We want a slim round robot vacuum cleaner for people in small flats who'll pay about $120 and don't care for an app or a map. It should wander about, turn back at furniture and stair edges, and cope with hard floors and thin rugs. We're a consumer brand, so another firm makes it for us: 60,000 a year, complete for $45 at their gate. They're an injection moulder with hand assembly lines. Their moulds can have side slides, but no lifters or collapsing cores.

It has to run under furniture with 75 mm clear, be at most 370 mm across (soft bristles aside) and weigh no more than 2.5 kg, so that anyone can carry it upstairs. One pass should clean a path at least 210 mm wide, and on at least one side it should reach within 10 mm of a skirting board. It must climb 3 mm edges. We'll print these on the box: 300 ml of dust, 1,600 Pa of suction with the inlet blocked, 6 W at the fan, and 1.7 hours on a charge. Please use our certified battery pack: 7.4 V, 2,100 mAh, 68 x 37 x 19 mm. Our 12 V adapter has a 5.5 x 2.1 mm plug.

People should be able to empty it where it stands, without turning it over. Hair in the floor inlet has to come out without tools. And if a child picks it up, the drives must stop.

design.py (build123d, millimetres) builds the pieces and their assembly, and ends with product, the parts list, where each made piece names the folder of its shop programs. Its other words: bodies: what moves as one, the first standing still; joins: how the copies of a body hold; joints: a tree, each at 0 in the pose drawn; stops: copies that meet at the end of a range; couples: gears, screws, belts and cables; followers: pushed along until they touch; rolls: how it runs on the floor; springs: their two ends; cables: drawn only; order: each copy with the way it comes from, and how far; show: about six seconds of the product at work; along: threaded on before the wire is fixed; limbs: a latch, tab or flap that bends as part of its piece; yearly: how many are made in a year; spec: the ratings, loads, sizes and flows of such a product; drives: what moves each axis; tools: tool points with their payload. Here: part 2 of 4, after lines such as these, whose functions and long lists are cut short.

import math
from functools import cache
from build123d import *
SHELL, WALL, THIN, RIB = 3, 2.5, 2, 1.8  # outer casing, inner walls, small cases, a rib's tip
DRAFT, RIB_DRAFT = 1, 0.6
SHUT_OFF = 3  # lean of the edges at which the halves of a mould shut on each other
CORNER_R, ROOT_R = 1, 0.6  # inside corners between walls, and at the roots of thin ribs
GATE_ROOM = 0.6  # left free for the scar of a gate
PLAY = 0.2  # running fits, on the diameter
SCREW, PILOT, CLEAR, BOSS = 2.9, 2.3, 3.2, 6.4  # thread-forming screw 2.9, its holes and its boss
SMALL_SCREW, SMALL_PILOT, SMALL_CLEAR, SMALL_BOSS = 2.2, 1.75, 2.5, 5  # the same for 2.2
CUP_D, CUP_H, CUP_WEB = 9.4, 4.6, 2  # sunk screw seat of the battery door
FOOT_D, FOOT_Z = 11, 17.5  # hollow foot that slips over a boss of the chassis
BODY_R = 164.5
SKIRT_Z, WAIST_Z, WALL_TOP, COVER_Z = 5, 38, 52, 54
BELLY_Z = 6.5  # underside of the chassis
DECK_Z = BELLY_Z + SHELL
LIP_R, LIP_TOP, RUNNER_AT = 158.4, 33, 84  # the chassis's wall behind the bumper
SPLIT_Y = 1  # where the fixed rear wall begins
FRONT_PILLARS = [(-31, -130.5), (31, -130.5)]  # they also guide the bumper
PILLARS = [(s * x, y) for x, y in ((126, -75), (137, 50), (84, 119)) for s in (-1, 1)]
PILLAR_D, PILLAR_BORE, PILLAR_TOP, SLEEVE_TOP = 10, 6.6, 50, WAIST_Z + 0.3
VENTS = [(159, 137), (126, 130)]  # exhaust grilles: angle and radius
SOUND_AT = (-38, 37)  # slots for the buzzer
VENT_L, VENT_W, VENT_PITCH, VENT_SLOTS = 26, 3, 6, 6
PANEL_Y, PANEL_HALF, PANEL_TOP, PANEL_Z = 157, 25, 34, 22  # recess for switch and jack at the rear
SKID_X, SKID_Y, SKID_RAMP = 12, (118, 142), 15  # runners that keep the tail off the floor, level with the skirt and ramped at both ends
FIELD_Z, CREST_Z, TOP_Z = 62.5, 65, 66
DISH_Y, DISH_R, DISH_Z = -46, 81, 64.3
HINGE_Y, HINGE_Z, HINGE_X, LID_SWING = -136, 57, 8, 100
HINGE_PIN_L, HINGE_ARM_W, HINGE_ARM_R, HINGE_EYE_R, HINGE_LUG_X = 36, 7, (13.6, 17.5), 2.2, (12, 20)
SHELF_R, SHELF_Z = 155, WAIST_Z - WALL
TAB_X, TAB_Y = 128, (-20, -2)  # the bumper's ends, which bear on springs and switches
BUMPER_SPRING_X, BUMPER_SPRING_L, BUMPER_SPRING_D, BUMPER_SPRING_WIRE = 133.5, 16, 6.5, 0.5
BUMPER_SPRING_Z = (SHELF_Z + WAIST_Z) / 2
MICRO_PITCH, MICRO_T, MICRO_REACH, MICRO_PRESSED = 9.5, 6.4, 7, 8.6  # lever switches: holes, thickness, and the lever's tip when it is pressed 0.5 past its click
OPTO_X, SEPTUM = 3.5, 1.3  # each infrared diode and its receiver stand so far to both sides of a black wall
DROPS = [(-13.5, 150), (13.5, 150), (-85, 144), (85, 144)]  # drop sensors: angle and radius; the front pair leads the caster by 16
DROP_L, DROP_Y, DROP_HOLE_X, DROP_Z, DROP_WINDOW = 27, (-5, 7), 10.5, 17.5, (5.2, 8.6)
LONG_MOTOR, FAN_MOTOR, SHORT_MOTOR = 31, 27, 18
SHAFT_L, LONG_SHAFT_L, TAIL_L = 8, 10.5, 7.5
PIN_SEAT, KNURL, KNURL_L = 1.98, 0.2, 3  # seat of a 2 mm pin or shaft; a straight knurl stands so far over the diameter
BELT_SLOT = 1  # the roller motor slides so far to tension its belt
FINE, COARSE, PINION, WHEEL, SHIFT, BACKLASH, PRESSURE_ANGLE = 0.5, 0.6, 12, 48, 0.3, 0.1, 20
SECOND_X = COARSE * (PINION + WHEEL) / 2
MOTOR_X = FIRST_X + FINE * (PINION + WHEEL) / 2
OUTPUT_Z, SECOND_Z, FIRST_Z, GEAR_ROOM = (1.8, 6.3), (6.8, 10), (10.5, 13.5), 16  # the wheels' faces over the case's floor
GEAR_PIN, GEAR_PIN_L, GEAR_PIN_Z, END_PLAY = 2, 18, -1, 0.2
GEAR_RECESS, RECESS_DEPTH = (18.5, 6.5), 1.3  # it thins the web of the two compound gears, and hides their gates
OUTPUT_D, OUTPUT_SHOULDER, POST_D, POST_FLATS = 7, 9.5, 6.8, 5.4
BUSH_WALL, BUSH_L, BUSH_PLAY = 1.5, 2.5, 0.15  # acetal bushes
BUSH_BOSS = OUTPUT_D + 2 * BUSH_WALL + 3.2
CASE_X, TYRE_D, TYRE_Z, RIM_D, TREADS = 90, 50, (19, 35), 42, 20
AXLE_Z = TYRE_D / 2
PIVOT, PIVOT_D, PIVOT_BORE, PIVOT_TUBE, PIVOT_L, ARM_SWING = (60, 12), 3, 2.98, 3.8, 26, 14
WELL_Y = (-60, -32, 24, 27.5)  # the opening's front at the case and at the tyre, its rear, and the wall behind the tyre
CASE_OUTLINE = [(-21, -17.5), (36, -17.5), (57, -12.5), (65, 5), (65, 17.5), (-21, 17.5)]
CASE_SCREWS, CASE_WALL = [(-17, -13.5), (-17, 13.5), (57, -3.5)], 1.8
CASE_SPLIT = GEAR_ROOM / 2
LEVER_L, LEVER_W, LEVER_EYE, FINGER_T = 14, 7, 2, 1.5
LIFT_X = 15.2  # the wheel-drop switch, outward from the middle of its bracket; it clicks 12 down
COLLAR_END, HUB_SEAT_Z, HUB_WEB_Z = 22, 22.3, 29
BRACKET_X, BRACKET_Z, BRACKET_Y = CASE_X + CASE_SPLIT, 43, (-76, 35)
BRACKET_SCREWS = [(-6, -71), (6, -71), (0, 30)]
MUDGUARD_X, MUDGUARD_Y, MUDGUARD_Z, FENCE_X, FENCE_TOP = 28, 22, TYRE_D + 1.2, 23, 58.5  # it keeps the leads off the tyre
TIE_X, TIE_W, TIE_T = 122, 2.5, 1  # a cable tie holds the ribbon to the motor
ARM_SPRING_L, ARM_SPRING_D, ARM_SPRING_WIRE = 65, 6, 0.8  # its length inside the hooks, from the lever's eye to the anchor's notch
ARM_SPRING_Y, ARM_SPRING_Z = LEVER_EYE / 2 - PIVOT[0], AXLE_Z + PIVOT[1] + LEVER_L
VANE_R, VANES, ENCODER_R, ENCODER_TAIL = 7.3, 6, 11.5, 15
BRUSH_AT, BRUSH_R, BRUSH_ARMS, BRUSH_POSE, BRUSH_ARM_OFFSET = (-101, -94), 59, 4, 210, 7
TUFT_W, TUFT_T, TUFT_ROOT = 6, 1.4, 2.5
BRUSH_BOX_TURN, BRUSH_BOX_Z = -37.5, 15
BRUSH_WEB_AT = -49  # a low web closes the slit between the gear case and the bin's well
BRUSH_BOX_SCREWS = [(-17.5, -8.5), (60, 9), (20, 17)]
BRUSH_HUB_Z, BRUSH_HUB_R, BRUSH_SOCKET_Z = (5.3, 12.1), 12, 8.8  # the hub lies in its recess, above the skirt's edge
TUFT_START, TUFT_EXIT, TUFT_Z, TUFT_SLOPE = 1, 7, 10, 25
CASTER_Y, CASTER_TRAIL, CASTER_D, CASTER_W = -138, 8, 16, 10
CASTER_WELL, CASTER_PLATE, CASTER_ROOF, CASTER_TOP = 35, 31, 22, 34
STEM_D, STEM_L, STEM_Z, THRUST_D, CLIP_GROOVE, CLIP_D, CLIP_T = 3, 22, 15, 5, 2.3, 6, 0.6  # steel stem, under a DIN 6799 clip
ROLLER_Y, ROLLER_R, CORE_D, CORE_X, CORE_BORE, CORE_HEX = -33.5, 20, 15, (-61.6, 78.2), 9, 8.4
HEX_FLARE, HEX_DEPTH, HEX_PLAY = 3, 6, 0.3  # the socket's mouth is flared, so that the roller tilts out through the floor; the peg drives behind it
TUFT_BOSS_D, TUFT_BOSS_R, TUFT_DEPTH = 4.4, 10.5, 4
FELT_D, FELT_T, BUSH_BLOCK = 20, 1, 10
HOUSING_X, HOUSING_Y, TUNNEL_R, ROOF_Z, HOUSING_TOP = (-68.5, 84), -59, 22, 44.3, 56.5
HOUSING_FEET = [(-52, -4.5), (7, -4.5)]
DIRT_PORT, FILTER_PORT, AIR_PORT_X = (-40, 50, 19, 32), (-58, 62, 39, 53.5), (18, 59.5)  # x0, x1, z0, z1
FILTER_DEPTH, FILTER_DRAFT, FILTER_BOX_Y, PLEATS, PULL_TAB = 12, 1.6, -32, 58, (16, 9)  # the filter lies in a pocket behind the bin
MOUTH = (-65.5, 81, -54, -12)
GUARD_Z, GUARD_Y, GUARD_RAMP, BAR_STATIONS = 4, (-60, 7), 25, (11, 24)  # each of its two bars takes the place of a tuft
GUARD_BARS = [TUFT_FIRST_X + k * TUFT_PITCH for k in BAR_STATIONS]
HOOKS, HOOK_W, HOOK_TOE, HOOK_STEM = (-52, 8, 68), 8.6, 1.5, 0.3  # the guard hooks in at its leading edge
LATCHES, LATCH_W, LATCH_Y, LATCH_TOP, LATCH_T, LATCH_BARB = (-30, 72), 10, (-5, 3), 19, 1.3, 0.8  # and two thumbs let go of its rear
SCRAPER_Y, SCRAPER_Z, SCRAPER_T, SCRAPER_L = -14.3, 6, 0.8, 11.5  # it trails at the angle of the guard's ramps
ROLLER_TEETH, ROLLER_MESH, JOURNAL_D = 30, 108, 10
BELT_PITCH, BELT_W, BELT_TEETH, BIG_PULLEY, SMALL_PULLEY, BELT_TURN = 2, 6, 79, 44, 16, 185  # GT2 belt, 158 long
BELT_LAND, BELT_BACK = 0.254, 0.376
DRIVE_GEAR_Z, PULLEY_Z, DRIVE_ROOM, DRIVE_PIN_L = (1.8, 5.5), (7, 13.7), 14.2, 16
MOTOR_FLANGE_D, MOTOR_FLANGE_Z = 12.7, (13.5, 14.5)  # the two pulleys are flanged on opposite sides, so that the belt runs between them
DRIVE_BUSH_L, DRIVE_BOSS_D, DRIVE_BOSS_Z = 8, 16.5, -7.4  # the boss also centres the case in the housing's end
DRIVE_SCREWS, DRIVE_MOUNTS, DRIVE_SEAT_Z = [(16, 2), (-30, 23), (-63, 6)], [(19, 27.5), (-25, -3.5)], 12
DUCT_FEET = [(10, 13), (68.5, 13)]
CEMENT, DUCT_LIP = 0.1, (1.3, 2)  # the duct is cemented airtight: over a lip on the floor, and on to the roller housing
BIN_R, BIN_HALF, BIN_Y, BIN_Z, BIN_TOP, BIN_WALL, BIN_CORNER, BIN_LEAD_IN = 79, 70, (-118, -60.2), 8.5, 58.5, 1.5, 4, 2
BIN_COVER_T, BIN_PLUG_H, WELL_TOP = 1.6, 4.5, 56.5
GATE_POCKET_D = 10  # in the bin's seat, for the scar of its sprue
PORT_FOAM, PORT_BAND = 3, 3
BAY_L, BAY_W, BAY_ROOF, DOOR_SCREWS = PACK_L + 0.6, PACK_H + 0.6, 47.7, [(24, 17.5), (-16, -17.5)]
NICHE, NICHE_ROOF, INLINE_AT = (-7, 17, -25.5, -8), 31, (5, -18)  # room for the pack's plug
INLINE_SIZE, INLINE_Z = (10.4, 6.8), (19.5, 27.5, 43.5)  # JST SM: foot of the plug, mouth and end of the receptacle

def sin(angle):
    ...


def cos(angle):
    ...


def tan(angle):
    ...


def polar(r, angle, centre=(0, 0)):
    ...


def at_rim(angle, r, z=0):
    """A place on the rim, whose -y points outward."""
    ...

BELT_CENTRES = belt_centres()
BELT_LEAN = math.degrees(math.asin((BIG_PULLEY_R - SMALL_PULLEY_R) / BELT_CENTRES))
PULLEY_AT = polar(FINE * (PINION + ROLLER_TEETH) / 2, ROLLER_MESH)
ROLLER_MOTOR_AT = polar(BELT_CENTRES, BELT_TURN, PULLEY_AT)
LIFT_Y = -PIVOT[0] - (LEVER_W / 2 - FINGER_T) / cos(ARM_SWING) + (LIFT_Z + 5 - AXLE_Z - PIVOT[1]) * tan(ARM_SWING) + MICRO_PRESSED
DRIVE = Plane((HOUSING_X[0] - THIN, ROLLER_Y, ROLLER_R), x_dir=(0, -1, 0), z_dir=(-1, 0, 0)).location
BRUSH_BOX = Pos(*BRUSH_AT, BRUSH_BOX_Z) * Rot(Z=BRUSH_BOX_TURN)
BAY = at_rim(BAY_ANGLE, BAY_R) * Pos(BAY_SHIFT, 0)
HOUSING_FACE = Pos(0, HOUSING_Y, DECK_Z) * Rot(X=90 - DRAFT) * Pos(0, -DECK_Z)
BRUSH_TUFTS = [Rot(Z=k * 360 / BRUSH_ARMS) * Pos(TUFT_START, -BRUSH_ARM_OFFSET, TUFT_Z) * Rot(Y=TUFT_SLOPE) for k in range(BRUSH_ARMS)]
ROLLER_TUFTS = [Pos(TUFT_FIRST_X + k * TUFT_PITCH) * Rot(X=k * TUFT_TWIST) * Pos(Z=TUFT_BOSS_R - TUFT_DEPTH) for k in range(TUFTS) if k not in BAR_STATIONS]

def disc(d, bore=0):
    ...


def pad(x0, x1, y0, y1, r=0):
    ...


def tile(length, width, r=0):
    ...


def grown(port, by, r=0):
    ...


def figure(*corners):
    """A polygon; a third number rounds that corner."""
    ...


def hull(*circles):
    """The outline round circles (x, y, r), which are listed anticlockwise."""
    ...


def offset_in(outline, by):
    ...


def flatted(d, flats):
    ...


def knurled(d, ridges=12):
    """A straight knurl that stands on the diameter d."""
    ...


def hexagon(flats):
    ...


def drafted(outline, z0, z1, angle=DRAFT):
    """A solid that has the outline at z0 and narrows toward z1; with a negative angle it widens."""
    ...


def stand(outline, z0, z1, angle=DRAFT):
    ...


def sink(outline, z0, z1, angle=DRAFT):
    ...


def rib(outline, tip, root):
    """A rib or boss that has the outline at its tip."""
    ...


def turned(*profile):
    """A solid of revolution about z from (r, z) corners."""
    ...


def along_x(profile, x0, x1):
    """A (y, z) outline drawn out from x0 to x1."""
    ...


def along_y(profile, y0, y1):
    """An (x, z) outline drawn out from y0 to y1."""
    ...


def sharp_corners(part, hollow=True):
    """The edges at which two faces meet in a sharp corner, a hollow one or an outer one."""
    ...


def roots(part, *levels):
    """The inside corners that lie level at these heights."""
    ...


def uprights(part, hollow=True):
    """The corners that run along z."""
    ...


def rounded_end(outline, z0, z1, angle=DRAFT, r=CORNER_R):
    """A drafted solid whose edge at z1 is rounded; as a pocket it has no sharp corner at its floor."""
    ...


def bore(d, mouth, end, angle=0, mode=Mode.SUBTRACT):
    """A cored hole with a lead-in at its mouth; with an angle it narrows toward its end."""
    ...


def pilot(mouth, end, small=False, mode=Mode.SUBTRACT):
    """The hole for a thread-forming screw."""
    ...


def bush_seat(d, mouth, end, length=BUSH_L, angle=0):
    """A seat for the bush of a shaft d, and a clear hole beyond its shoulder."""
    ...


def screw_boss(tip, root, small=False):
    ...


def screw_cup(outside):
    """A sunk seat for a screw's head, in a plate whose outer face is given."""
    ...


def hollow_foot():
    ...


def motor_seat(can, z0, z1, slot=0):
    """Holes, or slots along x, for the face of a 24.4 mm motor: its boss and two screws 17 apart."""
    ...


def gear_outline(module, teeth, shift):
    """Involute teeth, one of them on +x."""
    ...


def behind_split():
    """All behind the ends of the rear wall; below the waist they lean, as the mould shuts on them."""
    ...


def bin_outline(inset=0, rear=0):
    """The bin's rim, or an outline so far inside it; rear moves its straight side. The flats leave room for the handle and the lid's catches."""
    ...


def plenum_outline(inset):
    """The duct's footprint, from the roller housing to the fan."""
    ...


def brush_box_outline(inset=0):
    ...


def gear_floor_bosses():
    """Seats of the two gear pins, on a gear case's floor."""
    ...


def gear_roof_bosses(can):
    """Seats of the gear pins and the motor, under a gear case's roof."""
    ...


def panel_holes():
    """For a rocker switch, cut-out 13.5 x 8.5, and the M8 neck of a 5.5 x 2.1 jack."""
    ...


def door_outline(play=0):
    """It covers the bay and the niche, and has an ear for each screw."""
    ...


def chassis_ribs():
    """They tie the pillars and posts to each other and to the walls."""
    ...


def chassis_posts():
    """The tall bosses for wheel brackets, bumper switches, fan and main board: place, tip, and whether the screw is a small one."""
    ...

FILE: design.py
def chassis_frame():
    """The floor with its walls, ribs and posts, still solid; the corners between them are rounded."""
    foot_r = BODY_R - (WAIST_Z - BELLY_Z) * tan(1.2)
    brush_angle = math.degrees(math.atan2(BRUSH_AT[0], -BRUSH_AT[1]))
    with BuildPart() as rear:
        add(Rot(Z=-90) * turned((LIP_R - 5, BELLY_Z), (foot_r, BELLY_Z, 3), (BODY_R, WAIST_Z), (BODY_R - 0.2, WALL_TOP), (BODY_R - 0.2 - SHELL, WALL_TOP),
                                (foot_r - SHELL, DECK_Z), (LIP_R - 5, DECK_Z)))
        add(behind_split(), mode=Mode.INTERSECT)
    with BuildPart() as lip:
        stand(disc(2 * LIP_R, 2 * (LIP_R - WALL)), BELLY_Z, LIP_TOP, RIB_DRAFT)
        sink(pad(-2 * BODY_R, 2 * BODY_R, SPLIT_Y + 1, 2 * BODY_R), BELLY_Z, LIP_TOP, -RIB_DRAFT)
        fillet(uprights(lip.part, hollow=False), ROOT_R)
        with Locations(at_rim(brush_angle, LIP_R - 2.4)):  # here the brush's gear case is the wall
            sink(tile(48, 20), LIP_TOP, DECK_Z + 3)
            stand(pad(-19, 19, -1, 6), DECK_Z, DECK_Z + 3)
        sink(Pos(0, -MOTOR_X - 2) * tile(2 * BODY_R, 20), LIP_TOP, DECK_Z + 3)  # room for the wheel encoders
        with Locations(*[at_rim(s * RUNNER_AT, LIP_R - WALL / 2) for s in (-1, 1)]):  # the bumper's ends slide on these
            rib(tile(8, 1.4), SHELF_Z, LIP_TOP)
    with BuildPart() as niche:
        stand(pad(-PANEL_HALF - THIN, PANEL_HALF + THIN, PANEL_Y - THIN, BODY_R + 9, 4), BELLY_Z, PANEL_TOP + THIN)
        add(drafted(disc(2 * (BODY_R - 1.7)), DECK_Z - 0.5, WALL_TOP, 0), mode=Mode.INTERSECT)
    with BuildPart() as well:
        stand(bin_outline(-WALL, 10), WELL_TOP, DECK_Z, -RIB_DRAFT)
        sink(bin_outline(0.5, 20), WELL_TOP, DECK_Z)
        sink(pad(-BODY_R, BODY_R, BIN_Y[1] + 0.3, 0), DECK_Z, WELL_TOP, -RIB_DRAFT)
        sink(BAY * pad(-9, 15, BAY_W / 2, BAY_W + 10), WELL_TOP, DECK_Z)  # here the battery bay is the wall
        fillet(uprights(well.part, hollow=False), ROOT_R)
        sink(Pos(0, BIN_Y[0]) * tile(2 * HINGE_X + HINGE_ARM_W + 7, 10), WELL_TOP, HINGE_Z - HINGE_ARM_R[1] - 1)  # room for the hinge arms
        with Locations(Pos(0, DISH_Y) * at_rim(BRUSH_WEB_AT, BIN_R)):
            stand(pad(-18, 18, -7, -0.3), DECK_Z, DECK_Z + 3)
    with BuildPart() as web:
        chassis_ribs()
        sink(bin_outline(-1), WELL_TOP, DECK_Z, 0)
    with BuildPart() as frame:
        stand(disc(2 * LIP_R), BELLY_Z, DECK_Z, RIB_DRAFT)
        add([rear.part, lip.part, niche.part, well.part, web.part])
        for places, top in ((PILLARS, PILLAR_TOP), (FRONT_PILLARS, SHELF_Z)):
            with Locations(*places):
                rib(Rot(Z=90) * disc(PILLAR_D), top, DECK_Z)
        add([Pos(*at) * drafted(disc(SMALL_BOSS if small else BOSS), tip, DECK_Z, -RIB_DRAFT) for at, tip, small in chassis_posts()])
        with Locations(*[(s * BUMPER_SPRING_X, TAB_Y[1] + BUMPER_SPRING_L) for s in (-1, 1)]):  # seats of the bumper's springs
            rib(pad(-4.35, 4.35, 0, 1.3) + [hull((x, -5.5, 0.65), (x, 0.65, 0.65)) for x in (-4.35, 4.35)], BUMPER_SPRING_Z + 4, DECK_Z)
            rib(hull((0, -5.5, 0.6), (0, 0.5, 0.6)), BUMPER_SPRING_Z - BUMPER_SPRING_D / 2 - 0.1, DECK_Z)
        with Locations((0, CASTER_Y)):
            stand(disc(CASTER_WELL + 2 * THIN), DECK_Z, CASTER_ROOF + WALL)
            rib(disc(STEM_D + 2 * WALL), CASTER_TOP, CASTER_ROOF)
        with Locations(BRUSH_BOX):
            stand(brush_box_outline(), GEAR_ROOM, DECK_Z - BRUSH_BOX_Z, -RIB_DRAFT)
        with Locations(BAY):
            rib(tile(BAY_L + 2 * THIN, BAY_W + 2 * THIN, 3), BAY_ROOF + THIN, DECK_Z)
            rib(grown(NICHE, THIN, 2), NICHE_ROOF + THIN, DECK_Z)
        fillet(uprights(frame.part).filter_by(lambda edge: edge.center().Z > DECK_Z), CORNER_R)
        fillet(roots(frame.part, DECK_Z), ROOT_R)
        fillet(roots(frame.part, CASTER_ROOF + WALL).filter_by(lambda edge: edge.is_closed), CORNER_R)
    return frame.part


def chassis_fittings():
    """The small features that stand on the floor, and the skids under it."""
    run = (BELLY_Z - SKIRT_Z) / tan(SKID_RAMP)
    skid = figure((SKID_Y[0] - run, BELLY_Z), (SKID_Y[0], SKIRT_Z), (SKID_Y[1], SKIRT_Z), (SKID_Y[1] + run, BELLY_Z))
    with BuildPart() as fittings:
        stand(plenum_outline(SHELL + CEMENT), DECK_Z, DECK_Z + DUCT_LIP[1])
        sink(plenum_outline(SHELL + CEMENT + DUCT_LIP[0]), DECK_Z, DECK_Z + DUCT_LIP[1], 0)
        with Locations(*HOUSING_FEET, *DUCT_FEET):
            rib(disc(BOSS), FOOT_Z, DECK_Z)
        with Locations(*FRONT_PILLARS):  # sleeves that guide the bumper
            stand(disc(BOSS), SHELF_Z, SLEEVE_TOP, 0)
        with Locations(*[BAY * Pos(*at) for at in DOOR_SCREWS]):
            stand(disc(CUP_D + 2 * THIN + 0.4), DECK_Z, BELLY_Z + CUP_H + THIN)
            rib(disc(BOSS), BELLY_Z + CUP_H + 10, BELLY_Z + CUP_H)
        with Locations(*[at_rim(a, r) for a, r in DROPS]):  # for the drop sensors: a black wall, a boss and a peg
            rib(tile(SEPTUM, DROP_WINDOW[1] - 2), DROP_Z - 0.2, DECK_Z)
            with Locations((-DROP_HOLE_X, 0)):
                screw_boss(DROP_Z, DECK_Z, small=True)
            with Locations((DROP_HOLE_X, 0)):
                rib(disc(3.8), DROP_Z, DECK_Z)
                stand(disc(SMALL_CLEAR - PLAY), DROP_Z, DROP_Z + 2.2)
        add([along_x(skid, s * SKID_X - 0.8, s * SKID_X + 0.8) for s in (-1, 1)])
    return fittings.part


def chassis_pockets():
    """All that is cut from the frame, as solids."""
    with BuildPart() as pockets:
        # Recess for the main switch and the charging jack
        add(rounded_end(pad(-PANEL_HALF, PANEL_HALF, PANEL_Y, BODY_R + 9, 2), BELLY_Z, PANEL_TOP))
        add(along_y(panel_holes(), PANEL_Y - SHELL, PANEL_Y + 1))

        # Holes in the pillars for the cover's screws; the posts have a pilot at the top, and are cored from below
        for places, top, sleeve in ((PILLARS, PILLAR_TOP, PILLAR_TOP), (FRONT_PILLARS, SHELF_Z, SLEEVE_TOP)):
            with Locations(*places):
                rib(disc(PILLAR_BORE), top - WALL, BELLY_Z)
                stand(disc(CLEAR), top - WALL, sleeve, 0)
        for at, tip, small in chassis_posts():
            web = tip - (9 if small else 11)
            with Locations(at):
                pilot(tip, web + 1.5, small, Mode.ADD)
                rib(disc(2.4 if small else 3), web, BELLY_Z)

        # Wheel openings
        for s in (-1, 1):
            case, tyre = s * (CASE_X - THIN - 1), s * (CASE_X + TYRE_Z[1] + 1.5)
            step = s * (CASE_X + TYRE_Z[0])
            y0, y1, y2, _ = WELL_Y
            stand(figure((case, y0, 2), (step, y0, 2), (step, y1), (tyre, y1, 3), (tyre, y2, 3), (case, y2, 2)), BELLY_Z, DECK_Z, RIB_DRAFT)
            stand(Pos(s * TIE_X, -MOTOR_X - 3) * tile(TIE_W + 3, 14, 1), DECK_Z, DECK_Z - 1)

        # Caster well, and the bin's seat behind it
        with Locations((0, CASTER_Y)):
            add(rounded_end(disc(CASTER_WELL), BELLY_Z, CASTER_ROOF))
            bore(STEM_D + BUSH_PLAY, CASTER_TOP, CASTER_ROOF, mode=Mode.ADD)
        add(rounded_end(bin_outline(-0.15), WELL_TOP, BIN_Z))
        stand(Pos(0, sum(BIN_Y) / 2) * disc(GATE_POCKET_D), BIN_Z, BIN_Z - GATE_ROOM, 45)

        # Floor mouth with room for the roller's bush and its collar, slots for the guard's latches, and the pilots for roller housing and duct
        block, collar = (pad(MOUTH[1] - 1, x, ROLLER_Y - half, ROLLER_Y + half) for x, half in ((HOUSING_X[1], BUSH_BLOCK / 2 + (ROLLER_R + BUSH_BLOCK / 2 - DECK_Z) * tan(SHUT_OFF)), (MOUTH[1] + 1, FELT_D / 2 + 0.5)))
        stand(grown(MOUTH, 0, 1) + block + collar, BELLY_Z, DECK_Z, 0)
        with Locations(*HOUSING_FEET, *DUCT_FEET):
            pilot(FOOT_Z, DECK_Z - 0.5, mode=Mode.ADD)
        with Locations(*[(x, 0) for x in LATCHES]):
            stand(pad(-LATCH_W / 2 - 0.4, LATCH_W / 2 + 0.4, LATCH_Y[0] - 0.5, LATCH_Y[1]), BELLY_Z, DECK_Z, 0)

        # Battery bay, with a niche for the plug, and a rebate and screw seats for the door
        with Locations(BAY):
            stand(door_outline(0.25) + Pos(BAY_L / 2 + 1.4, 0) * tile(2 * GATE_ROOM + 0.4, 8, 0.5), BELLY_Z, BELLY_Z + THIN)  # with a notch for the scar of its gate
            for room, roof in (((-BAY_L / 2, BAY_L / 2, -BAY_W / 2, BAY_W / 2), BAY_ROOF), (NICHE, NICHE_ROOF)):
                add(rounded_end(grown(room, (roof - BELLY_Z) * tan(RIB_DRAFT), 1.8), BELLY_Z, roof, RIB_DRAFT))
            stand(Pos(*INLINE_AT) * tile(*[size + PLAY for size in INLINE_SIZE]), NICHE_ROOF, NICHE_ROOF + THIN, 0)
            with Locations(*DOOR_SCREWS):
                stand(disc(CUP_D + 0.4), BELLY_Z, BELLY_Z + CUP_H)
                pilot(BELLY_Z + CUP_H, BELLY_Z + CUP_H + 8.7, mode=Mode.ADD)

        # Drop sensor windows, and the grilles for exhaust and sound
        with Locations(*[at_rim(a, r) * Pos(s * OPTO_X, 0) for a, r in DROPS for s in (-1, 1)]):
            stand(tile(*DROP_WINDOW, 1.5), BELLY_Z, DECK_Z, 0)
        with Locations(*[at_rim(a, r) for a, r in VENTS]):
            with GridLocations(VENT_PITCH, 0, VENT_SLOTS, 1):
                stand(tile(VENT_W, VENT_L, 1.4), BELLY_Z, DECK_Z, 0)
        with Locations(SOUND_AT):
            with GridLocations(VENT_PITCH, 0, 4, 1):
                stand(tile(VENT_W, VENT_L / 2, 1.4), BELLY_Z, DECK_Z, 0)
    return pockets.part


def make_chassis():
    with BuildPart() as chassis:
        add([chassis_frame(), chassis_fittings()])
        add(chassis_pockets(), mode=Mode.SUBTRACT)

        # Gear case of the corner brush, over a recess for its hub
        with Locations(BRUSH_BOX):
            add([rounded_end(brush_box_outline(CASE_WALL), GEAR_ROOM, 0, RIB_DRAFT), rounded_end(brush_box_outline(THIN), BELLY_Z - BRUSH_BOX_Z, -WALL)], mode=Mode.SUBTRACT)
            with Locations(*BRUSH_BOX_SCREWS):
                rib(disc(SMALL_BOSS + 0.6), GEAR_ROOM, 0)
                pilot(GEAR_ROOM, GEAR_ROOM - 9, small=True)
            rib(disc(BUSH_BOSS), OUTPUT_Z[0] - END_PLAY, 0)
            bush_seat(OUTPUT_D, OUTPUT_Z[0] - END_PLAY, -WALL)
            gear_floor_bosses()
    return chassis.part


def make_battery_door():
    with BuildPart() as door:
        stand(door_outline(), BELLY_Z, BELLY_Z + THIN)
        rib(tile(BAY_L - 4, RIB).moved(Pos(0, BAY_W / 2 - 1.6)), BELLY_Z + THIN + 2, BELLY_Z + THIN)
        with Locations(*DOOR_SCREWS):
            screw_cup(BELLY_Z)
    return door.part


def make_battery_pad():
    with BuildPart() as foam:
        stand(tile(50, 14, 3), 0, 3, 0)
    return foam.part


def make_drop_window():
    """A cup each for diode and receiver; the chassis's wall stands between them."""
    length, width = DROP_WINDOW
    with BuildPart() as cups:
        stand(tile(2 * OPTO_X + length + 2, width + 2.2, 2), DECK_Z, DECK_Z + 1.2, 0)
        sink(tile(2 * OPTO_X - length + PLAY, width - 1.5), DECK_Z, DECK_Z + 1.2, 0)
        with Locations((-OPTO_X, 0), (OPTO_X, 0)):
            stand(tile(length - PLAY, width - PLAY, 1.5), BELLY_Z, DECK_Z, 0)
            sink(tile(length - 2.2, width - 2.4, 0.6), DECK_Z + 1.2, BELLY_Z + 1.2)
    return cups.part


# Gears

def make_motor_pinion():
    with BuildPart() as pinion:
        stand(gear_outline(FINE, PINION, SHIFT), FIRST_Z[0] - 0.3, FIRST_Z[1] + 1.7, 0)
        bore(PIN_SEAT, FIRST_Z[1] + 1.7, FIRST_Z[0] - 0.3)
    return pinion.part


def compound_gear(module, foot, wheel):
    """A 48-tooth wheel on top of a 12-tooth pinion."""
    with BuildPart() as gear:
        stand(gear_outline(module, PINION, SHIFT), foot, wheel[0], 0)
        stand(gear_outline(FINE, WHEEL, -SHIFT), *wheel, 0)
        sink(disc(*GEAR_RECESS), wheel[1], wheel[1] - RECESS_DEPTH, 3)
        bore(GEAR_PIN + PLAY, foot, wheel[1])
    return gear.part


def make_first_gear():
    return compound_gear(FINE, SECOND_Z[0] - END_PLAY, FIRST_Z)


def make_second_gear():
    return compound_gear(COARSE, OUTPUT_Z[0], SECOND_Z)


def output_wheel():
    """The last wheel of a train, with the shoulder that reaches to the case's roof."""
    stand(gear_outline(COARSE, WHEEL, -SHIFT), *OUTPUT_Z, 0)
    sink(disc(22.5, OUTPUT_SHOULDER), OUTPUT_Z[1], OUTPUT_Z[0] + THIN, 3)
    stand(disc(OUTPUT_SHOULDER - 0.2), OUTPUT_Z[1], FIRST_Z[1])


def make_axle_gear():
    with BuildPart() as gear:
        output_wheel()
        stand(disc(OUTPUT_D - BUSH_PLAY), OUTPUT_Z[0], GEAR_PIN_Z + END_PLAY, 0)
        stand(disc(OUTPUT_D), FIRST_Z[1], HUB_SEAT_Z, RIB_DRAFT)
        stand(flatted(POST_D, POST_FLATS), HUB_SEAT_Z, HUB_WEB_Z, RIB_DRAFT)
        sink(disc(4.2), GEAR_PIN_Z + END_PLAY, HUB_WEB_Z - 11)
        pilot(HUB_WEB_Z, HUB_WEB_Z - 9.5)
    return gear.part


def make_brush_gear():
    post = BRUSH_SOCKET_Z - BRUSH_BOX_Z
    with BuildPart() as gear:
        output_wheel()
        stand(disc(OUTPUT_D - BUSH_PLAY), -WALL - END_PLAY, GEAR_ROOM + 0.5, 0)
        stand(flatted(POST_D, POST_FLATS), -WALL - END_PLAY, post, RIB_DRAFT)
        sink(disc(4), GEAR_ROOM + 0.5, OUTPUT_Z[0])
        pilot(post, post + 6.8, small=True)
    return gear.part


def bush(d, length, angle=0):
    """Ribbed outside, so that it bites into its seat; a flat takes the gate."""
    outside = d + 2 * BUSH_WALL + KNURL
    with BuildPart() as sleeve:
        stand(knurled(outside, 24) & pad(-outside, outside / 2 - GATE_ROOM, -outside, outside), length, 0, angle)
        sink(disc(d), length, 0, angle)
    return sleeve.part


def make_output_bush():
    return bush(OUTPUT_D, BUSH_L)


def make_drive_bush():
    return bush(JOURNAL_D, DRIVE_BUSH_L, RIB_DRAFT)  # seat, bush and journal have the same draft


# Wheel modules

def case_half(floor):
    """Half a gear case, from the split to its outer face, with the pivot's tube and the spring's lever."""
    way = math.copysign(1, floor - CASE_SPLIT)
    outline = figure(*[(x, y, 5 if (x, y) == CASE_OUTLINE[4] else 4) for x, y in CASE_OUTLINE])
    stand(outline, CASE_SPLIT, floor + way * THIN)
    add(rounded_end(offset_in(outline, CASE_WALL), CASE_SPLIT, floor), mode=Mode.SUBTRACT)
    with Locations(PIVOT):
        rib(disc(2 * PIVOT_TUBE) + pad(-PIVOT_TUBE, 0, 0, PIVOT_TUBE + 0.5), CASE_SPLIT, floor)
        stand(pad(-LEVER_W / 2, LEVER_W / 2, 0, LEVER_L + 3, 1.5), CASE_SPLIT, CASE_SPLIT + way * 1.5, 0)
        sink(Pos(0, LEVER_L) * disc(LEVER_EYE), CASE_SPLIT, CASE_SPLIT + way * 1.5, 0)
        bore(PIVOT_D + 2 * PLAY, CASE_SPLIT, floor + way * THIN, RIB_DRAFT)


@cache
def make_right_wheel_case():
    with BuildPart() as case:
        case_half(0)
        with Locations(*CASE_SCREWS):
            rib(disc(7), CASE_SPLIT, 0)
            sink(disc(4.6), CASE_SPLIT - THIN, -THIN, -RIB_DRAFT)
            sink(disc(SMALL_CLEAR), CASE_SPLIT - THIN, CASE_SPLIT, 0)
        rib(disc(BUSH_BOSS), OUTPUT_Z[0] - END_PLAY, 0)
        bush_seat(OUTPUT_D, OUTPUT_Z[0] - END_PLAY, -THIN)
        gear_floor_bosses()
    return case.part


@cache
def make_right_wheel_case_cover():
    with BuildPart() as cover:
        case_half(GEAR_ROOM)
        with Locations(*CASE_SCREWS):
            rib(disc(SMALL_BOSS + 0.6), CASE_SPLIT, GEAR_ROOM)
            pilot(CASE_SPLIT, GEAR_ROOM, small=True)
        rib(disc(OUTPUT_D + 2 * THIN), FIRST_Z[1] + END_PLAY, GEAR_ROOM)
        rib(disc(BUSH_BOSS), COLLAR_END, GEAR_ROOM + THIN)
        stand(disc(19, 16.5), GEAR_ROOM + THIN, GEAR_ROOM + THIN + 3)  # keeps hair off the axle
        fillet(roots(cover.part, GEAR_ROOM, GEAR_ROOM + THIN).filter_by(lambda edge: edge.is_closed and (edge @ 0).X < SECOND_X), ROOT_R)
        bush_seat(OUTPUT_D, COLLAR_END, FIRST_Z[1] + END_PLAY)
        gear_roof_bosses(LONG_MOTOR)
        front = PIVOT[0] + LEVER_W / 2  # the finger that presses the wheel-drop switch
        stand(pad(front - FINGER_T, front, PIVOT[1] + 2, PIVOT[1] + LEVER_L + 1), CASE_SPLIT, GEAR_ROOM + THIN, RIB_DRAFT)
    return cover.part


def make_left_wheel_case():
    with BuildPart() as case:
        add(make_right_wheel_case())
        mirror(about=Plane.XZ, mode=Mode.REPLACE)
    return case.part


def make_left_wheel_case_cover():
    with BuildPart() as cover:
        add(make_right_wheel_case_cover())
        mirror(about=Plane.XZ, mode=Mode.REPLACE)
    return cover.part


@cache
def make_wheel_hub():
    with BuildPart() as hub:
        with BuildSketch(mode=Mode.PRIVATE) as rim:
            add(disc(RIM_D, RIM_D - 2 * THIN))
            with PolarLocations(RIM_D / 2, 6):
                Rectangle(2, 1.8)  # keys for the tyre
        for end in TYRE_Z:
            stand(rim.sketch, HUB_WEB_Z, end, RIB_DRAFT)
        stand(disc(RIM_D - THIN), HUB_WEB_Z, HUB_WEB_Z + THIN, 0)
        rib(disc(OUTPUT_D + 2 * THIN), HUB_SEAT_Z + END_PLAY, HUB_WEB_Z)
        with PolarLocations(0, 6, 30):
            rib(pad(4.5, RIM_D / 2 - 1, -0.6, 0.6), HUB_SEAT_Z + 1, HUB_WEB_Z)
        fillet(uprights(hub.part).filter_by(lambda edge: math.hypot((edge @ 0).X, (edge @ 0).Y) < RIM_D / 2 - 1), CORNER_R)
        fillet(roots(hub.part, HUB_WEB_Z), ROOT_R)
        fillet(roots(hub.part, HUB_WEB_Z + THIN), CORNER_R)
        sink(flatted(POST_D + 0.15, POST_FLATS + 0.15), HUB_SEAT_Z, HUB_WEB_Z, RIB_DRAFT)  # the flats carry the torque, not the screw
        sink(disc(CLEAR), HUB_WEB_Z, HUB_WEB_Z + THIN, 0)
    return hub.part


def make_tyre():
    middle = sum(TYRE_Z) / 2
    with BuildPart() as tyre:
        for row, end in enumerate(TYRE_Z):
            with BuildSketch(mode=Mode.PRIVATE) as tread:
                Circle(TYRE_D / 2)
                with PolarLocations(TYRE_D / 2, TREADS, row * 180 / TREADS):
                    Rectangle(2.6, 2.6, mode=Mode.SUBTRACT)
            stand(tread.sketch, middle, end)
        sink(disc(RIM_D - THIN), *TYRE_Z, 0)
        add(make_wheel_hub(), mode=Mode.SUBTRACT)
    return tyre.part


@cache
def make_left_wheel_bracket():
    """The plate over a gear case: lugs for the pivot, the two stops, the spring's anchor, the wheel-drop switch's shelf and the mudguard."""
    half, top, pivot_y, pivot_z = CASE_SPLIT + THIN, BRACKET_Z + WALL, -PIVOT[0], AXLE_Z + PIVOT[1]
    outside, anchor = PIVOT_L / 2, ARM_SPRING_Y + ARM_SPRING_L
    droop_stop = pivot_y + (top - pivot_z) * tan(ARM_SWING) + LEVER_W / 2 / cos(ARM_SWING)
    with BuildPart() as bracket:
        shelf = figure((0, pivot_y - 10), (outside + 3, pivot_y - 10, 2), (LIFT_X + 10, pivot_y, 2), (LIFT_X + 10, LIFT_Y + 5, 2), (0, LIFT_Y + 5))
        stand(tile(2 * half - 1, BRACKET_Y[1] - BRACKET_Y[0], 4).moved(Pos(0, sum(BRACKET_Y) / 2)) + pad(-outside, outside, BRACKET_Y[0], pivot_y + 6, 2) + shelf, BRACKET_Z, top, 0)
        with BuildPart() as lugs:
            for s in (-1, 1):
                stand(pad(s * (half + 0.2), s * outside, pivot_y - 4, pivot_y + 4), BRACKET_Z, pivot_z - 4, RIB_DRAFT)
            add(along_x(hull((pivot_y, pivot_z, 3.6), (pivot_y, top, 3.95)), -outside, outside), mode=Mode.INTERSECT)
        add(along_x(Pos(pivot_y, pivot_z) * disc(PIVOT_BORE), -outside, outside), mode=Mode.SUBTRACT)
        for s, start in ((-1, pivot_y - 6), (1, pivot_y + 4)):
            rib(pad(s * 3.6, s * 5, start, BRACKET_Y[1] - 10), top + 6, top)
        rib(pad(-4.5, outside, pivot_y - 6, pivot_y - 4.6), top + 6, top)
        with Locations((LIFT_X - MICRO_PITCH / 2, LIFT_Y)):  # the switch sits on a pin and under a screw
            stand(disc(SMALL_SCREW), top, top + MICRO_T - 1, RIB_DRAFT)
        with Locations((LIFT_X + MICRO_PITCH / 2, LIFT_Y)):
            rib(disc(SMALL_BOSS), top - 7, BRACKET_Z)
            pilot(top, top - 7, small=True)
        with BuildPart() as mudguard:
            edge, deck = half - 0.5, MUDGUARD_Z + RIB
            add(along_y(figure((edge - 2, top), (edge, top), (edge + 0.1, MUDGUARD_Z, CORNER_R), (MUDGUARD_X, MUDGUARD_Z), (MUDGUARD_X, deck), (edge - 1.9, deck)), -MUDGUARD_Y, MUDGUARD_Y))
            add(drafted(tile(2 * MUDGUARD_X + 1, 2 * MUDGUARD_Y), top, deck, SHUT_OFF), mode=Mode.INTERSECT)
        for x in (edge - 1.7, FENCE_X):  # the leads lie between these fences
            rib(pad(x, x + 1.4, 2 - MUDGUARD_Y, MUDGUARD_Y - 2), FENCE_TOP, deck)
        along = roots(bracket.part, top, deck).filter_by(Axis.Y).filter_by(lambda root: root.length > MUDGUARD_Y)
        fillet(along.filter_by(lambda root: root.center().Z < MUDGUARD_Z or root.center().X > edge - 1), ROOT_R)
        stand(tile(12, 6, 1), BRACKET_Z, AXLE_Z + CASE_OUTLINE[-1][1], 0)  # bears the robot's weight
        slot = pivot_y - LEVER_W / 2 - 0.6
        sink(pad(-2, 2, slot, droop_stop) + pad(0, half + 0.2, slot, pivot_y + 1), BRACKET_Z, top, 0)
        stand(pad(-1, 1, anchor - 2.5, anchor + 9.5), top, ARM_SPRING_Z + 3, RIB_DRAFT)
        sink(pad(-2, 2, anchor, anchor + 1.8), ARM_SPRING_Z + 3, ARM_SPRING_Z - 0.5, 3)  # the spring's hook lies in this notch
        with Locations(*BRACKET_SCREWS):
            sink(disc(CLEAR), BRACKET_Z, top, 0)
    return bracket.part


def make_right_wheel_bracket():
    with BuildPart() as bracket:
        add(make_left_wheel_bracket())
        mirror(about=Plane.YZ, mode=Mode.REPLACE)
    return bracket.part


def make_encoder_cap():
    """Drawn from the motor's rear face."""
    under = TAIL_L - 0.7
    with BuildPart() as cap:
        with BuildSketch(mode=Mode.PRIVATE) as vanes:
            add(disc(2 * VANE_R + 1, 2 * VANE_R - 1))
            with PolarLocations(VANE_R, VANES):
                Rectangle(3, 3.8, mode=Mode.SUBTRACT)
        stand(disc(2 * VANE_R + 1), under, under + 1, 0)
        stand(vanes.sketch, under, under - 3, 0)
        stand(disc(4.6), under, under - 3.6)
        bore(PIN_SEAT, under - 3.6, under + 1)
    return cap.part


def coil(outer, wire, length):
    with BuildPart() as spring:
        stand(disc(outer, outer - 2 * wire), 0, length, 0)
    return spring.part


def make_arm_spring():
    return coil(ARM_SPRING_D, ARM_SPRING_WIRE, ARM_SPRING_L)


def make_bumper_spring():
    return coil(BUMPER_SPRING_D, BUMPER_SPRING_WIRE, BUMPER_SPRING_L)


# Caster

def make_caster_fork():
    plate, axle = CASTER_D + 1, CASTER_D / 2
    with BuildPart() as fork:
        stand(disc(CASTER_PLATE), plate, plate + WALL)
        rib(disc(THRUST_D), CASTER_ROOF, plate + WALL)
        rib(disc(STEM_D + 3), STEM_Z, plate)
        with BuildPart() as cheeks:
            for s in (-1, 1):
                stand(pad(s * (CASTER_W / 2 + 0.2), s * (CASTER_W / 2 + 3.1), -9, 13), plate, 0, RIB_DRAFT)
            add(along_x(hull((CASTER_TRAIL, axle, 3.4), (CASTER_TRAIL - 3, plate + 1, 7.5)), -CASTER_W, CASTER_W), mode=Mode.INTERSECT)
        add(along_x(Pos(CASTER_TRAIL, axle) * disc(PIN_SEAT), -CASTER_W, CASTER_W), mode=Mode.SUBTRACT)
        bore(PIVOT_BORE, CASTER_ROOF, STEM_Z)
    return fork.part


def make_caster_wheel():
    r, half = CASTER_D / 2, CASTER_W / 2
    with BuildPart() as wheel:
        add(turned((0, -half), (r - 0.5, -half, 1), (r, -1), (r, 1), (r - 0.5, half, 1), (0, half)))
        for s in (-1, 1):
            sink(disc(CASTER_D - 4.4, 5.2), s * half, s * 1)
        bore(GEAR_PIN + PLAY, half, -half)
    return wheel.part


# Corner brush

def make_brush_box_cover():
    with BuildPart() as cover:
        stand(brush_box_outline(), GEAR_ROOM, GEAR_ROOM + THIN)
        rib(disc(BUSH_BOSS), FIRST_Z[1] + END_PLAY, GEAR_ROOM)
        bush_seat(OUTPUT_D, FIRST_Z[1] + END_PLAY, GEAR_ROOM + 0.9)
        gear_roof_bosses(SHORT_MOTOR)
        with Locations(*BRUSH_BOX_SCREWS):
            sink(disc(SMALL_CLEAR), GEAR_ROOM, GEAR_ROOM + THIN, 0)
    return cover.part


def brush_hub_moulding():
    bottom, back = BRUSH_HUB_Z
    with BuildPart() as hub:
        stand(disc(2 * BRUSH_HUB_R), back, back - 1.6)
        stand(disc(OUTPUT_D + 3.6), back, bottom)
        with PolarLocations(0, BRUSH_ARMS):
            stand(Pos(0, -BRUSH_ARM_OFFSET) * pad(TUFT_START - 2, TUFT_EXIT, -2.1, 2.1, 0.5), back, bottom)
        sink(flatted(POST_D + 0.15, POST_FLATS + 0.15), back, BRUSH_SOCKET_Z, RIB_DRAFT)
        sink(tile(POST_D - 0.4, 2.4, 1), BRUSH_SOCKET_Z, BRUSH_SOCKET_Z - GATE_ROOM)  # for the scar of the post's gate, either way round
        sink(disc(4.8), bottom, BRUSH_SOCKET_Z - 1.6)
        sink(disc(SMALL_CLEAR), bottom, back, 0)
    return hub.part


def make_brush_hub():
    with BuildPart() as hub:
        add(brush_hub_moulding())
        with Locations(*BRUSH_TUFTS):
            add(along_x(disc(TUFT_ROOT), 0, BRUSH_HUB_R), mode=Mode.SUBTRACT)
    return hub.part

def make_brush_tuft():
    """It leaves the hub steeply, and the floor bends it flat."""
    root, length = TUFT_EXIT - TUFT_START, BRUSH_R - TUFT_START
    rest = TUFT_T / 2 + 0.05
    height = TUFT_Z - root * tan(TUFT_SLOPE) - rest
    bent = 3 * height / tan(TUFT_SLOPE)

    def section(x, width, thickness):
        z = rest + height * max(0, 1 - (x - root) / bent) ** 3 - TUFT_Z
        return Rot(Y=-TUFT_SLOPE) * Pos(x, 0, z) * (Plane.YZ * tile(width, thickness, 0.6))

    with BuildPart() as tuft:
        add(along_x(disc(TUFT_ROOT - 0.05), 0, root + 1.8))
        loft([section(root + 0.3, TUFT_ROOT + 0.3, TUFT_ROOT + 0.5), section(root + 5, TUFT_W - 2, TUFT_T + 0.4), section(root + 12, TUFT_W - 1, TUFT_T),
              *[section(root + x, TUFT_W - 1 + x / length, TUFT_T) for x in (20, 30)], section(length, TUFT_W, TUFT_T)], ruled=True)
    return tuft.part


# Roller

def roller_hollows():
    """A hexagon at the driven end and a bore at the idle end, which nearly meet."""
    x0, x1 = CORE_X
    middle = (x0 + x1) / 2
    socket = drafted(hexagon(CORE_HEX), x0 + HEX_FLARE, middle - 1, RIB_DRAFT) + drafted(hexagon(CORE_HEX), x0 + HEX_FLARE, x0, -10)
    return Rot(Y=90) * socket, Rot(Y=90) * drafted(disc(CORE_BORE), x1, middle + 1, RIB_DRAFT)


def roller_core_moulding():
    x0, x1 = CORE_X
    with BuildPart() as core:
        with Locations(Rot(Y=90)):
            add(turned((0, x0), (FELT_D / 2, x0), (FELT_D / 2, x0 + 1), (CORE_D / 2, x0 + 1.6), (CORE_D / 2, x1 - 1.6), (FELT_D / 2, x1 - 1), (FELT_D / 2, x1), (0, x1)))
        with Locations(*ROLLER_TUFTS):
            stand(disc(TUFT_BOSS_D), TUFT_DEPTH, 0, -DRAFT)
        add(roller_hollows(), mode=Mode.SUBTRACT)
    return core.part


def make_roller_core():
    with BuildPart() as core:
        add(roller_core_moulding())
        with Locations(*ROLLER_TUFTS):
            add(turned((0, -TUFT_ROOT / 2 / tan(59)), (TUFT_ROOT / 2, 0), (TUFT_ROOT / 2, TUFT_DEPTH + 1), (0, TUFT_DEPTH + 1)), mode=Mode.SUBTRACT)
    return core.part


def make_roller_tuft():
    tip = ROLLER_R - 0.1 - TUFT_BOSS_R + TUFT_DEPTH
    with BuildPart() as tuft:
        stand(disc(TUFT_ROOT - 0.05), 0, TUFT_DEPTH + 0.6, 0)
        loft([Pos(Z=TUFT_DEPTH + 0.3) * tile(TUFT_ROOT + 0.2, TUFT_ROOT + 0.2), Pos(Z=tip) * tile(TUFT_W - 0.5, 2)])
    return tuft.part


def make_felt_washer():
    with BuildPart() as washer:
        stand(disc(FELT_D, JOURNAL_D + 0.4), 0, FELT_T, 0)
    return washer.part


def make_roller_bush():
    """Z runs along the roller from the core's idle end, and X down; its block tapers like the slot in the housing."""
    face, back = FELT_T + END_PLAY, HOUSING_X[1] - 0.5 - CORE_X[1]
    half = (BUSH_BLOCK - PLAY) / 2
    foot = half + 2 * half * tan(SHUT_OFF)
    with BuildPart() as bush:
        stand(disc(FELT_D - 2), face, face + 1.6, 0)
        stand(disc(CORE_BORE - PLAY), face, -8, RIB_DRAFT)
        stand(figure((-half, -half, 1), (half, -foot, 1), (half, foot, 1), (-half, half, 1)), face + 1.6, back, 0)
        sink(disc(5), back, -6.2)
    return bush.part


def housing_section(x0, x1, roof=ROOF_Z):
    """The roller housing's outside: the wall that faces the bin, and the tunnel. Its back leans, as the duct's mould shuts on that line."""
    face_top, foot = HOUSING_Y + (HOUSING_TOP - DECK_Z) * tan(DRAFT), ROLLER_Y + ROOF_Z - ROLLER_R + 0.7
    return along_x(figure((HOUSING_Y, DECK_Z), (foot, DECK_Z), (foot - (roof - DECK_Z) * tan(SHUT_OFF), roof, ROOF_Z - ROLLER_R - 0.5), (face_top + WALL - 0.1, roof),
                          (face_top + WALL - 0.3, HOUSING_TOP), (face_top, HOUSING_TOP)), x0, x1)


def housing_end_holes():
    """For the drive case's boss and screws."""
    x0 = HOUSING_X[0]
    mounts = [(DRIVE * Pos(x, y)).position for x, y in DRIVE_MOUNTS]
    return [along_x(Pos(ROLLER_Y, ROLLER_R) * disc(DRIVE_BOSS_D + 0.3), x0 - 1, x0 + 3), *[along_x(Pos(m.Y, m.Z) * disc(SMALL_PILOT), x0 - 1, x0 + 6.5) for m in mounts]]


def filter_box_section(x0, x1, top=HOUSING_TOP):
    """The filter's box seen from the side; its back leans like the tunnel's."""
    back = [(FILTER_BOX_Y + (HOUSING_TOP - z) * tan(SHUT_OFF), z) for z in (ROOF_Z - 1, top)]
    return along_x(figure((HOUSING_Y + 2, ROOF_Z - 1), *back, (HOUSING_Y + 2, top)), x0, x1)


def filter_box():
    """The outside of the filter's pocket and of the room behind it, on the tunnel's roof."""
    return filter_box_section(*HOUSING_X) & drafted(pad(FILTER_PORT[0] - 2.3, FILTER_PORT[1] + 2.3, HOUSING_Y, 0), ROOF_Z - 1, HOUSING_TOP, RIB_DRAFT)


def housing_ports():
    """The dirt's way to the bin; the filter's pocket, the room behind its seat, and the way on to the duct."""
    x0, x1, _, top = FILTER_PORT
    room, floor, ceiling = FILTER_BOX_Y - THIN - HOUSING_Y - 0.8, ROOF_Z - 0.4, top - FILTER_DEPTH * tan(FILTER_DRAFT)
    with BuildPart() as air:
        stand(grown(FILTER_PORT, 0, 1), 0, -FILTER_DEPTH, FILTER_DRAFT)
        add(rounded_end(pad(x0 + 1.2, x1 - 1.2, floor, ceiling, 1.5), -FILTER_DEPTH, -room, FILTER_DRAFT))
        stand(pad(*AIR_PORT_X, floor, ceiling, 1), -FILTER_DEPTH, -room - 5, FILTER_DRAFT)
    return [HOUSING_FACE * drafted(grown(DIRT_PORT, 0, 2), 0, -4, 3), HOUSING_FACE * air.part]


def bush_slot():
    return drafted(pad(HOUSING_X[1] - 4, HOUSING_X[1] + 1, ROLLER_Y - BUSH_BLOCK / 2, ROLLER_Y + BUSH_BLOCK / 2), ROLLER_R + BUSH_BLOCK / 2, DECK_Z, -SHUT_OFF)


def make_roller_housing():
    x0, x1 = HOUSING_X
    roof, rear = ROLLER_R + TUNNEL_R, ROLLER_Y + TUNNEL_R
    with BuildPart() as tunnel:
        add(along_x(figure((HOUSING_Y + WALL, DECK_Z), (rear + 0.2, DECK_Z), (rear - 0.4, roof, TUNNEL_R - 0.5), (HOUSING_Y + WALL + 0.6, roof, 2)), x0, x1))
        add(drafted(pad(x0 + 2.1, x1 - 2.4, -BODY_R, 0), DECK_Z, roof + 1, RIB_DRAFT), mode=Mode.INTERSECT)
        fillet(tunnel.edges().filter_by(lambda edge: edge.center().Z > DECK_Z + 1 and abs((edge % 0.5).X) < 0.5), CORNER_R)
    with BuildPart() as ceiling:  # under the pocket it comes down to the bristles
        under = FILTER_PORT[2] - THIN
        sweep_of_roller = [polar(TUNNEL_R - 0.5, angle, (ROLLER_Y, ROLLER_R)) for angle in (127, 112)]
        add(along_x(figure((HOUSING_Y + 2, under), (sweep_of_roller[0][0], under), sweep_of_roller[1], (ROLLER_Y - 2, roof + 0.5), (HOUSING_Y + 2, roof + 0.5)), x0, x1))
        add(drafted(pad(FILTER_PORT[0] - 2.3, FILTER_PORT[1] + 2.3, -BODY_R, 0), roof + 1, under - 1), mode=Mode.INTERSECT)
    with BuildPart() as housing:
        add([housing_section(x0, x1), filter_box()])
        fillet(sharp_corners(housing.part).filter_by(Axis.X), CORNER_R)
        with Locations(*HOUSING_FEET):
            hollow_foot()
        mounts = [(DRIVE * Pos(x, y)).position for x, y in DRIVE_MOUNTS]
        for mount, root in zip(mounts, (ROOF_Z - 1, DECK_Z)):
            rib(pad(x0 - 1, x0 + 8, mount.Y - 3.6, mount.Y + 2.4), mount.Z + 2.4, root)
        sink(pad(-BODY_R, x0, -BODY_R, BODY_R), 0, TOP_Z, 0)
        sink(pad(x1, BODY_R, -BODY_R, BODY_R), DECK_Z, TOP_Z, -RIB_DRAFT)
        add(tunnel.part, mode=Mode.SUBTRACT)
        add(ceiling.part)
        fillet(roots(housing.part, under), CORNER_R)
        add([*housing_end_holes(), bush_slot(), *housing_ports()], mode=Mode.SUBTRACT)
    return housing.part


def make_port_gasket():
    """A narrow band round each port."""
    with BuildPart() as foam:
        stand(grown(FILTER_PORT, PORT_BAND, 3) + grown((*DIRT_PORT[:3], FILTER_PORT[2]), PORT_BAND, 3), 0, PORT_FOAM, 0)
        sink(grown(DIRT_PORT, 0, 2), 0, PORT_FOAM, 0)
        sink(grown(FILTER_PORT, 0, 1), 0, PORT_FOAM, 0)
    return foam.part


def hook_section():
    """Its toe lies on the edge of the mouth at 45 degrees, so that the guard swings in."""
    stem, toe = MOUTH[2] + HOOK_STEM, MOUTH[2] - HOOK_TOE
    foot, tip = DECK_Z - HOOK_STEM + 0.1, DECK_Z + HOOK_TOE + 0.1
    return figure((stem, foot), (toe, tip), (toe, tip + 0.7), (stem + 0.4, tip + 0.7), (MOUTH[2] + 2.5, DECK_Z - 0.1), (MOUTH[2] + 2.5, foot))


def hook_window(rear):
    """The room under a hook's toe, up to the y of its rear; the mould reaches it through the plate."""
    toe, tip = MOUTH[2] - HOOK_TOE, DECK_Z + HOOK_TOE + 0.1
    return figure((toe - (tip - GUARD_Z) * tan(SHUT_OFF), GUARD_Z), (rear + 0.1, GUARD_Z), (rear, DECK_Z - HOOK_STEM + 0.1), (rear, tip), (toe, tip))


def hook_width(section, x):
    """A section drawn out between a hook's two leaning sides."""
    return along_x(section, x - HOOK_W, x + HOOK_W) & drafted(Pos(x, MOUTH[2]) * tile(HOOK_W, 20), GUARD_Z, LATCH_TOP, SHUT_OFF)


def latch_outline():
    """A hairpin spring; its free leg has a barb over the chassis's floor, and the thumb presses on its plain end."""
    front, rear = LATCH_Y[0], LATCH_Y[1] - PLAY
    return figure((front, GUARD_Z + 0.5), (rear - 0.1, GUARD_Z + 0.5), (rear, DECK_Z + 0.1), (LATCH_Y[1] + LATCH_BARB, DECK_Z + 0.1), (LATCH_Y[1] + LATCH_BARB, DECK_Z + 0.6),
                  (rear - 0.8, DECK_Z + 3.5), (front + 5.8, LATCH_TOP, 2.5), (front + 0.4, LATCH_TOP, 2.5))


def latch_section():
    front, rear, crown = LATCH_Y[0] + LATCH_T, LATCH_Y[1] - PLAY - LATCH_T, LATCH_TOP - LATCH_T
    with BuildSketch() as outline:
        add(latch_outline())
        add(figure((front, 0), (rear - 0.1, 0), (rear - 0.3, DECK_Z + 1), (front + 3.3, crown, 1.2), (front + 0.4, crown, 1.2)), mode=Mode.SUBTRACT)
    return outline.sketch


def latch_width(x):
    plan = Pos(x, 0) * tile(LATCH_W, 20)
    return drafted(plan, BELLY_Z, LATCH_TOP + 1, SHUT_OFF) + drafted(plan, BELLY_Z, GUARD_Z, 0)


def make_roller_guard():
    x0, x1, y0, y1 = MOUTH
    left, right, front, rear = x0 + 1.3, x1 - 2.5, *GUARD_Y
    land = BELLY_Z - 0.6
    run, scraper_run = ((z - GUARD_Z) / tan(GUARD_RAMP) for z in (land, SCRAPER_Z))
    with BuildPart() as guard:
        stand(pad(x0 - 5, x1 + 5, front, rear, 5), BELLY_Z, GUARD_Z, 10)
        add(along_x(figure((front - 1, BELLY_Z), (front - 1, land + tan(GUARD_RAMP)), (front + run, GUARD_Z), (rear - run, GUARD_Z), (rear + 1, land + tan(GUARD_RAMP)), (rear + 1, BELLY_Z)),
                    -BODY_R, BODY_R), mode=Mode.INTERSECT)
        stand(pad(left, right, y0 + PLAY, y0 + 2.6), BELLY_Z, DECK_Z, RIB_DRAFT)  # the lips locate it in the mouth
        add(along_x(figure((SCRAPER_Y, BELLY_Z), (y1 - PLAY, BELLY_Z), (y1 - 0.6, DECK_Z), (SCRAPER_Y + 0.1, DECK_Z)), left, right))
        sink(pad(left, right, y0 + 2.6, SCRAPER_Y), BELLY_Z, GUARD_Z, -RIB_DRAFT)
        add(along_x(figure((SCRAPER_Y - 1, SCRAPER_Z + tan(GUARD_RAMP)), (SCRAPER_Y + scraper_run, GUARD_Z), (SCRAPER_Y - 1, GUARD_Z)), left, right), mode=Mode.SUBTRACT)  # the scraper's seat
        for x in GUARD_BARS:
            stand(pad(x - 0.8, x + 0.8, y0 + 1, SCRAPER_Y + scraper_run), GUARD_Z, BELLY_Z, 0)
        stand(pad(x1 + 0.5, HOUSING_X[1] - 0.4, ROLLER_Y - 4, ROLLER_Y + 2.5), BELLY_Z, ROLLER_R - BUSH_BLOCK / 2, RIB_DRAFT)  # holds the bush up
        for x in HOOKS:
            add(hook_width(hook_window(y0 + HOOK_STEM), x), mode=Mode.SUBTRACT)
            add(hook_width(hook_section(), x))
        for x in LATCHES:
            sink(pad(x - LATCH_W / 2 - 2, x + LATCH_W / 2 + 2, LATCH_Y[0] + LATCH_T, rear + 1), BELLY_Z, GUARD_Z, 0)
            add(along_x(latch_section(), x - LATCH_W, x + LATCH_W) & latch_width(x))
    return guard.part


def make_scraper():
    """Flat: X across the robot, Y from its glued edge toward the floor."""
    with BuildPart() as strip:
        stand(pad(MOUTH[0] + 1.6, MOUTH[1] - 2.8, 0, SCRAPER_L), 0, SCRAPER_T, 0)
        for x in GUARD_BARS:
            sink(pad(x - 1.2, x + 1.2, -2, (SCRAPER_Z - GUARD_Z) / sin(GUARD_RAMP) + 0.7, 0.6), 0, SCRAPER_T, 0)
    return strip.part


def drive_outline(inset=0):
    (x0, y0), (x1, y1), (x2, y2) = DRIVE_SCREWS
    circles = ((0, 0, 10.4), (x0, y0, 6.2), (*PULLEY_AT, 18.3), (x1, y1, 6.2), (*ROLLER_MOTOR_AT, 14), (x2, y2, 6.2), (*ROLLER_MOTOR_AT, 14))
    return hull(*[(x, y, r - inset) for x, y, r in circles])


def make_drive_case():
    with BuildPart() as case:
        stand(drive_outline(), -THIN, DRIVE_ROOM, RIB_DRAFT)
        stand(hull((*DRIVE_MOUNTS[0], 3.5), (8, 17, 5)), -THIN, 0, 0)
        add(rounded_end(drive_outline(THIN), DRIVE_ROOM, 0, RIB_DRAFT), mode=Mode.SUBTRACT)
        seat = DRIVE_GEAR_Z[0] - END_PLAY
        stand(hull((0, 0, JOURNAL_D / 2 + BUSH_WALL + 2.3), (*PULLEY_AT, 2.6)), 0, seat)
        stand(disc(DRIVE_BOSS_D), -THIN, DRIVE_BOSS_Z, RIB_DRAFT)
        bush_seat(JOURNAL_D, seat, DRIVE_BOSS_Z, DRIVE_BUSH_L, RIB_DRAFT)
        with Locations(PULLEY_AT):
            bore(PIN_SEAT, seat, GEAR_PIN_Z)
        with Locations(ROLLER_MOTOR_AT):
            motor_seat(LONG_MOTOR, -THIN, 0, BELT_SLOT)
        with Locations(*DRIVE_SCREWS):
            screw_boss(DRIVE_SEAT_Z, 0, small=True)
        with Locations(*DRIVE_MOUNTS):
            sink(disc(SMALL_CLEAR), -THIN, 0, 0)
    return case.part


def make_drive_cover():
    top = DRIVE_ROOM + THIN
    with BuildPart() as cover:
        stand(drive_outline(0.2), DRIVE_ROOM, top)
        stand(drive_outline(THIN + 0.15) - drive_outline(THIN + 1.25), DRIVE_ROOM, DRIVE_ROOM - 1.4, 0)
        with Locations(*DRIVE_SCREWS):
            stand(disc(7.4), DRIVE_ROOM, DRIVE_SEAT_Z)
            sink(disc(4.8), top, DRIVE_SEAT_Z + THIN)
            sink(disc(SMALL_CLEAR), top, DRIVE_SEAT_Z, 0)
        with Locations(PULLEY_AT):
            rib(disc(SMALL_BOSS), PULLEY_Z[1] - 1.7, DRIVE_ROOM)
            bore(GEAR_PIN + 0.1, PULLEY_Z[1] - 1.7, GEAR_PIN_Z + DRIVE_PIN_L + 0.2)
        with Locations(ROLLER_MOTOR_AT):  # room for the motor pulley's flange
            sink(disc(MOTOR_FLANGE_D + BELT_SLOT + 2 * GATE_ROOM), DRIVE_ROOM, MOTOR_FLANGE_Z[1] + 0.5)
        with Locations(Rot(Z=ROLLER_MESH + 180)):  # keeps the roller gear off the pulley's flange
            rib(pad(5.2, 7.6, -1.5, 1.5), DRIVE_GEAR_Z[1] + END_PLAY, DRIVE_ROOM)
    return cover.part


def make_roller_gear():
    peg = HOUSING_X[0] - THIN - CORE_X[0]
    with BuildPart() as gear:
        stand(gear_outline(FINE, ROLLER_TEETH, -SHIFT), *DRIVE_GEAR_Z, 0)
        stand(disc(JOURNAL_D - BUSH_PLAY), DRIVE_GEAR_Z[0], peg + END_PLAY, RIB_DRAFT)
        stand(Rot(Z=30) * hexagon(CORE_HEX - HEX_PLAY), peg + END_PLAY, peg - HEX_DEPTH, RIB_DRAFT)
        stand(Rot(Z=30) * hexagon(CORE_HEX - HEX_PLAY - 0.2), peg - HEX_DEPTH, peg - HEX_DEPTH - 1.5, 20)
        sink(disc(5.4), DRIVE_GEAR_Z[1], peg - HEX_DEPTH + 0.5, RIB_DRAFT)
    return gear.part


def pulley_outline(teeth, turn=0):
    """GT2 grooves, one of them at the angle turn."""
    r = teeth * BELT_PITCH / 2 / math.pi - BELT_LAND
    with BuildSketch() as outline:
        Circle(r)
        with PolarLocations(r - 0.15, teeth, turn):
            Circle(0.65, mode=Mode.SUBTRACT)
    return outline.sketch


PULLEY_GEAR_TURN = ROLLER_MESH + 180 / PINION
BELT_START = BELT_TURN + 90 - BELT_LEAN  # where the belt leaves the big pulley
BELT_RUN = BELT_CENTRES * cos(BELT_LEAN)
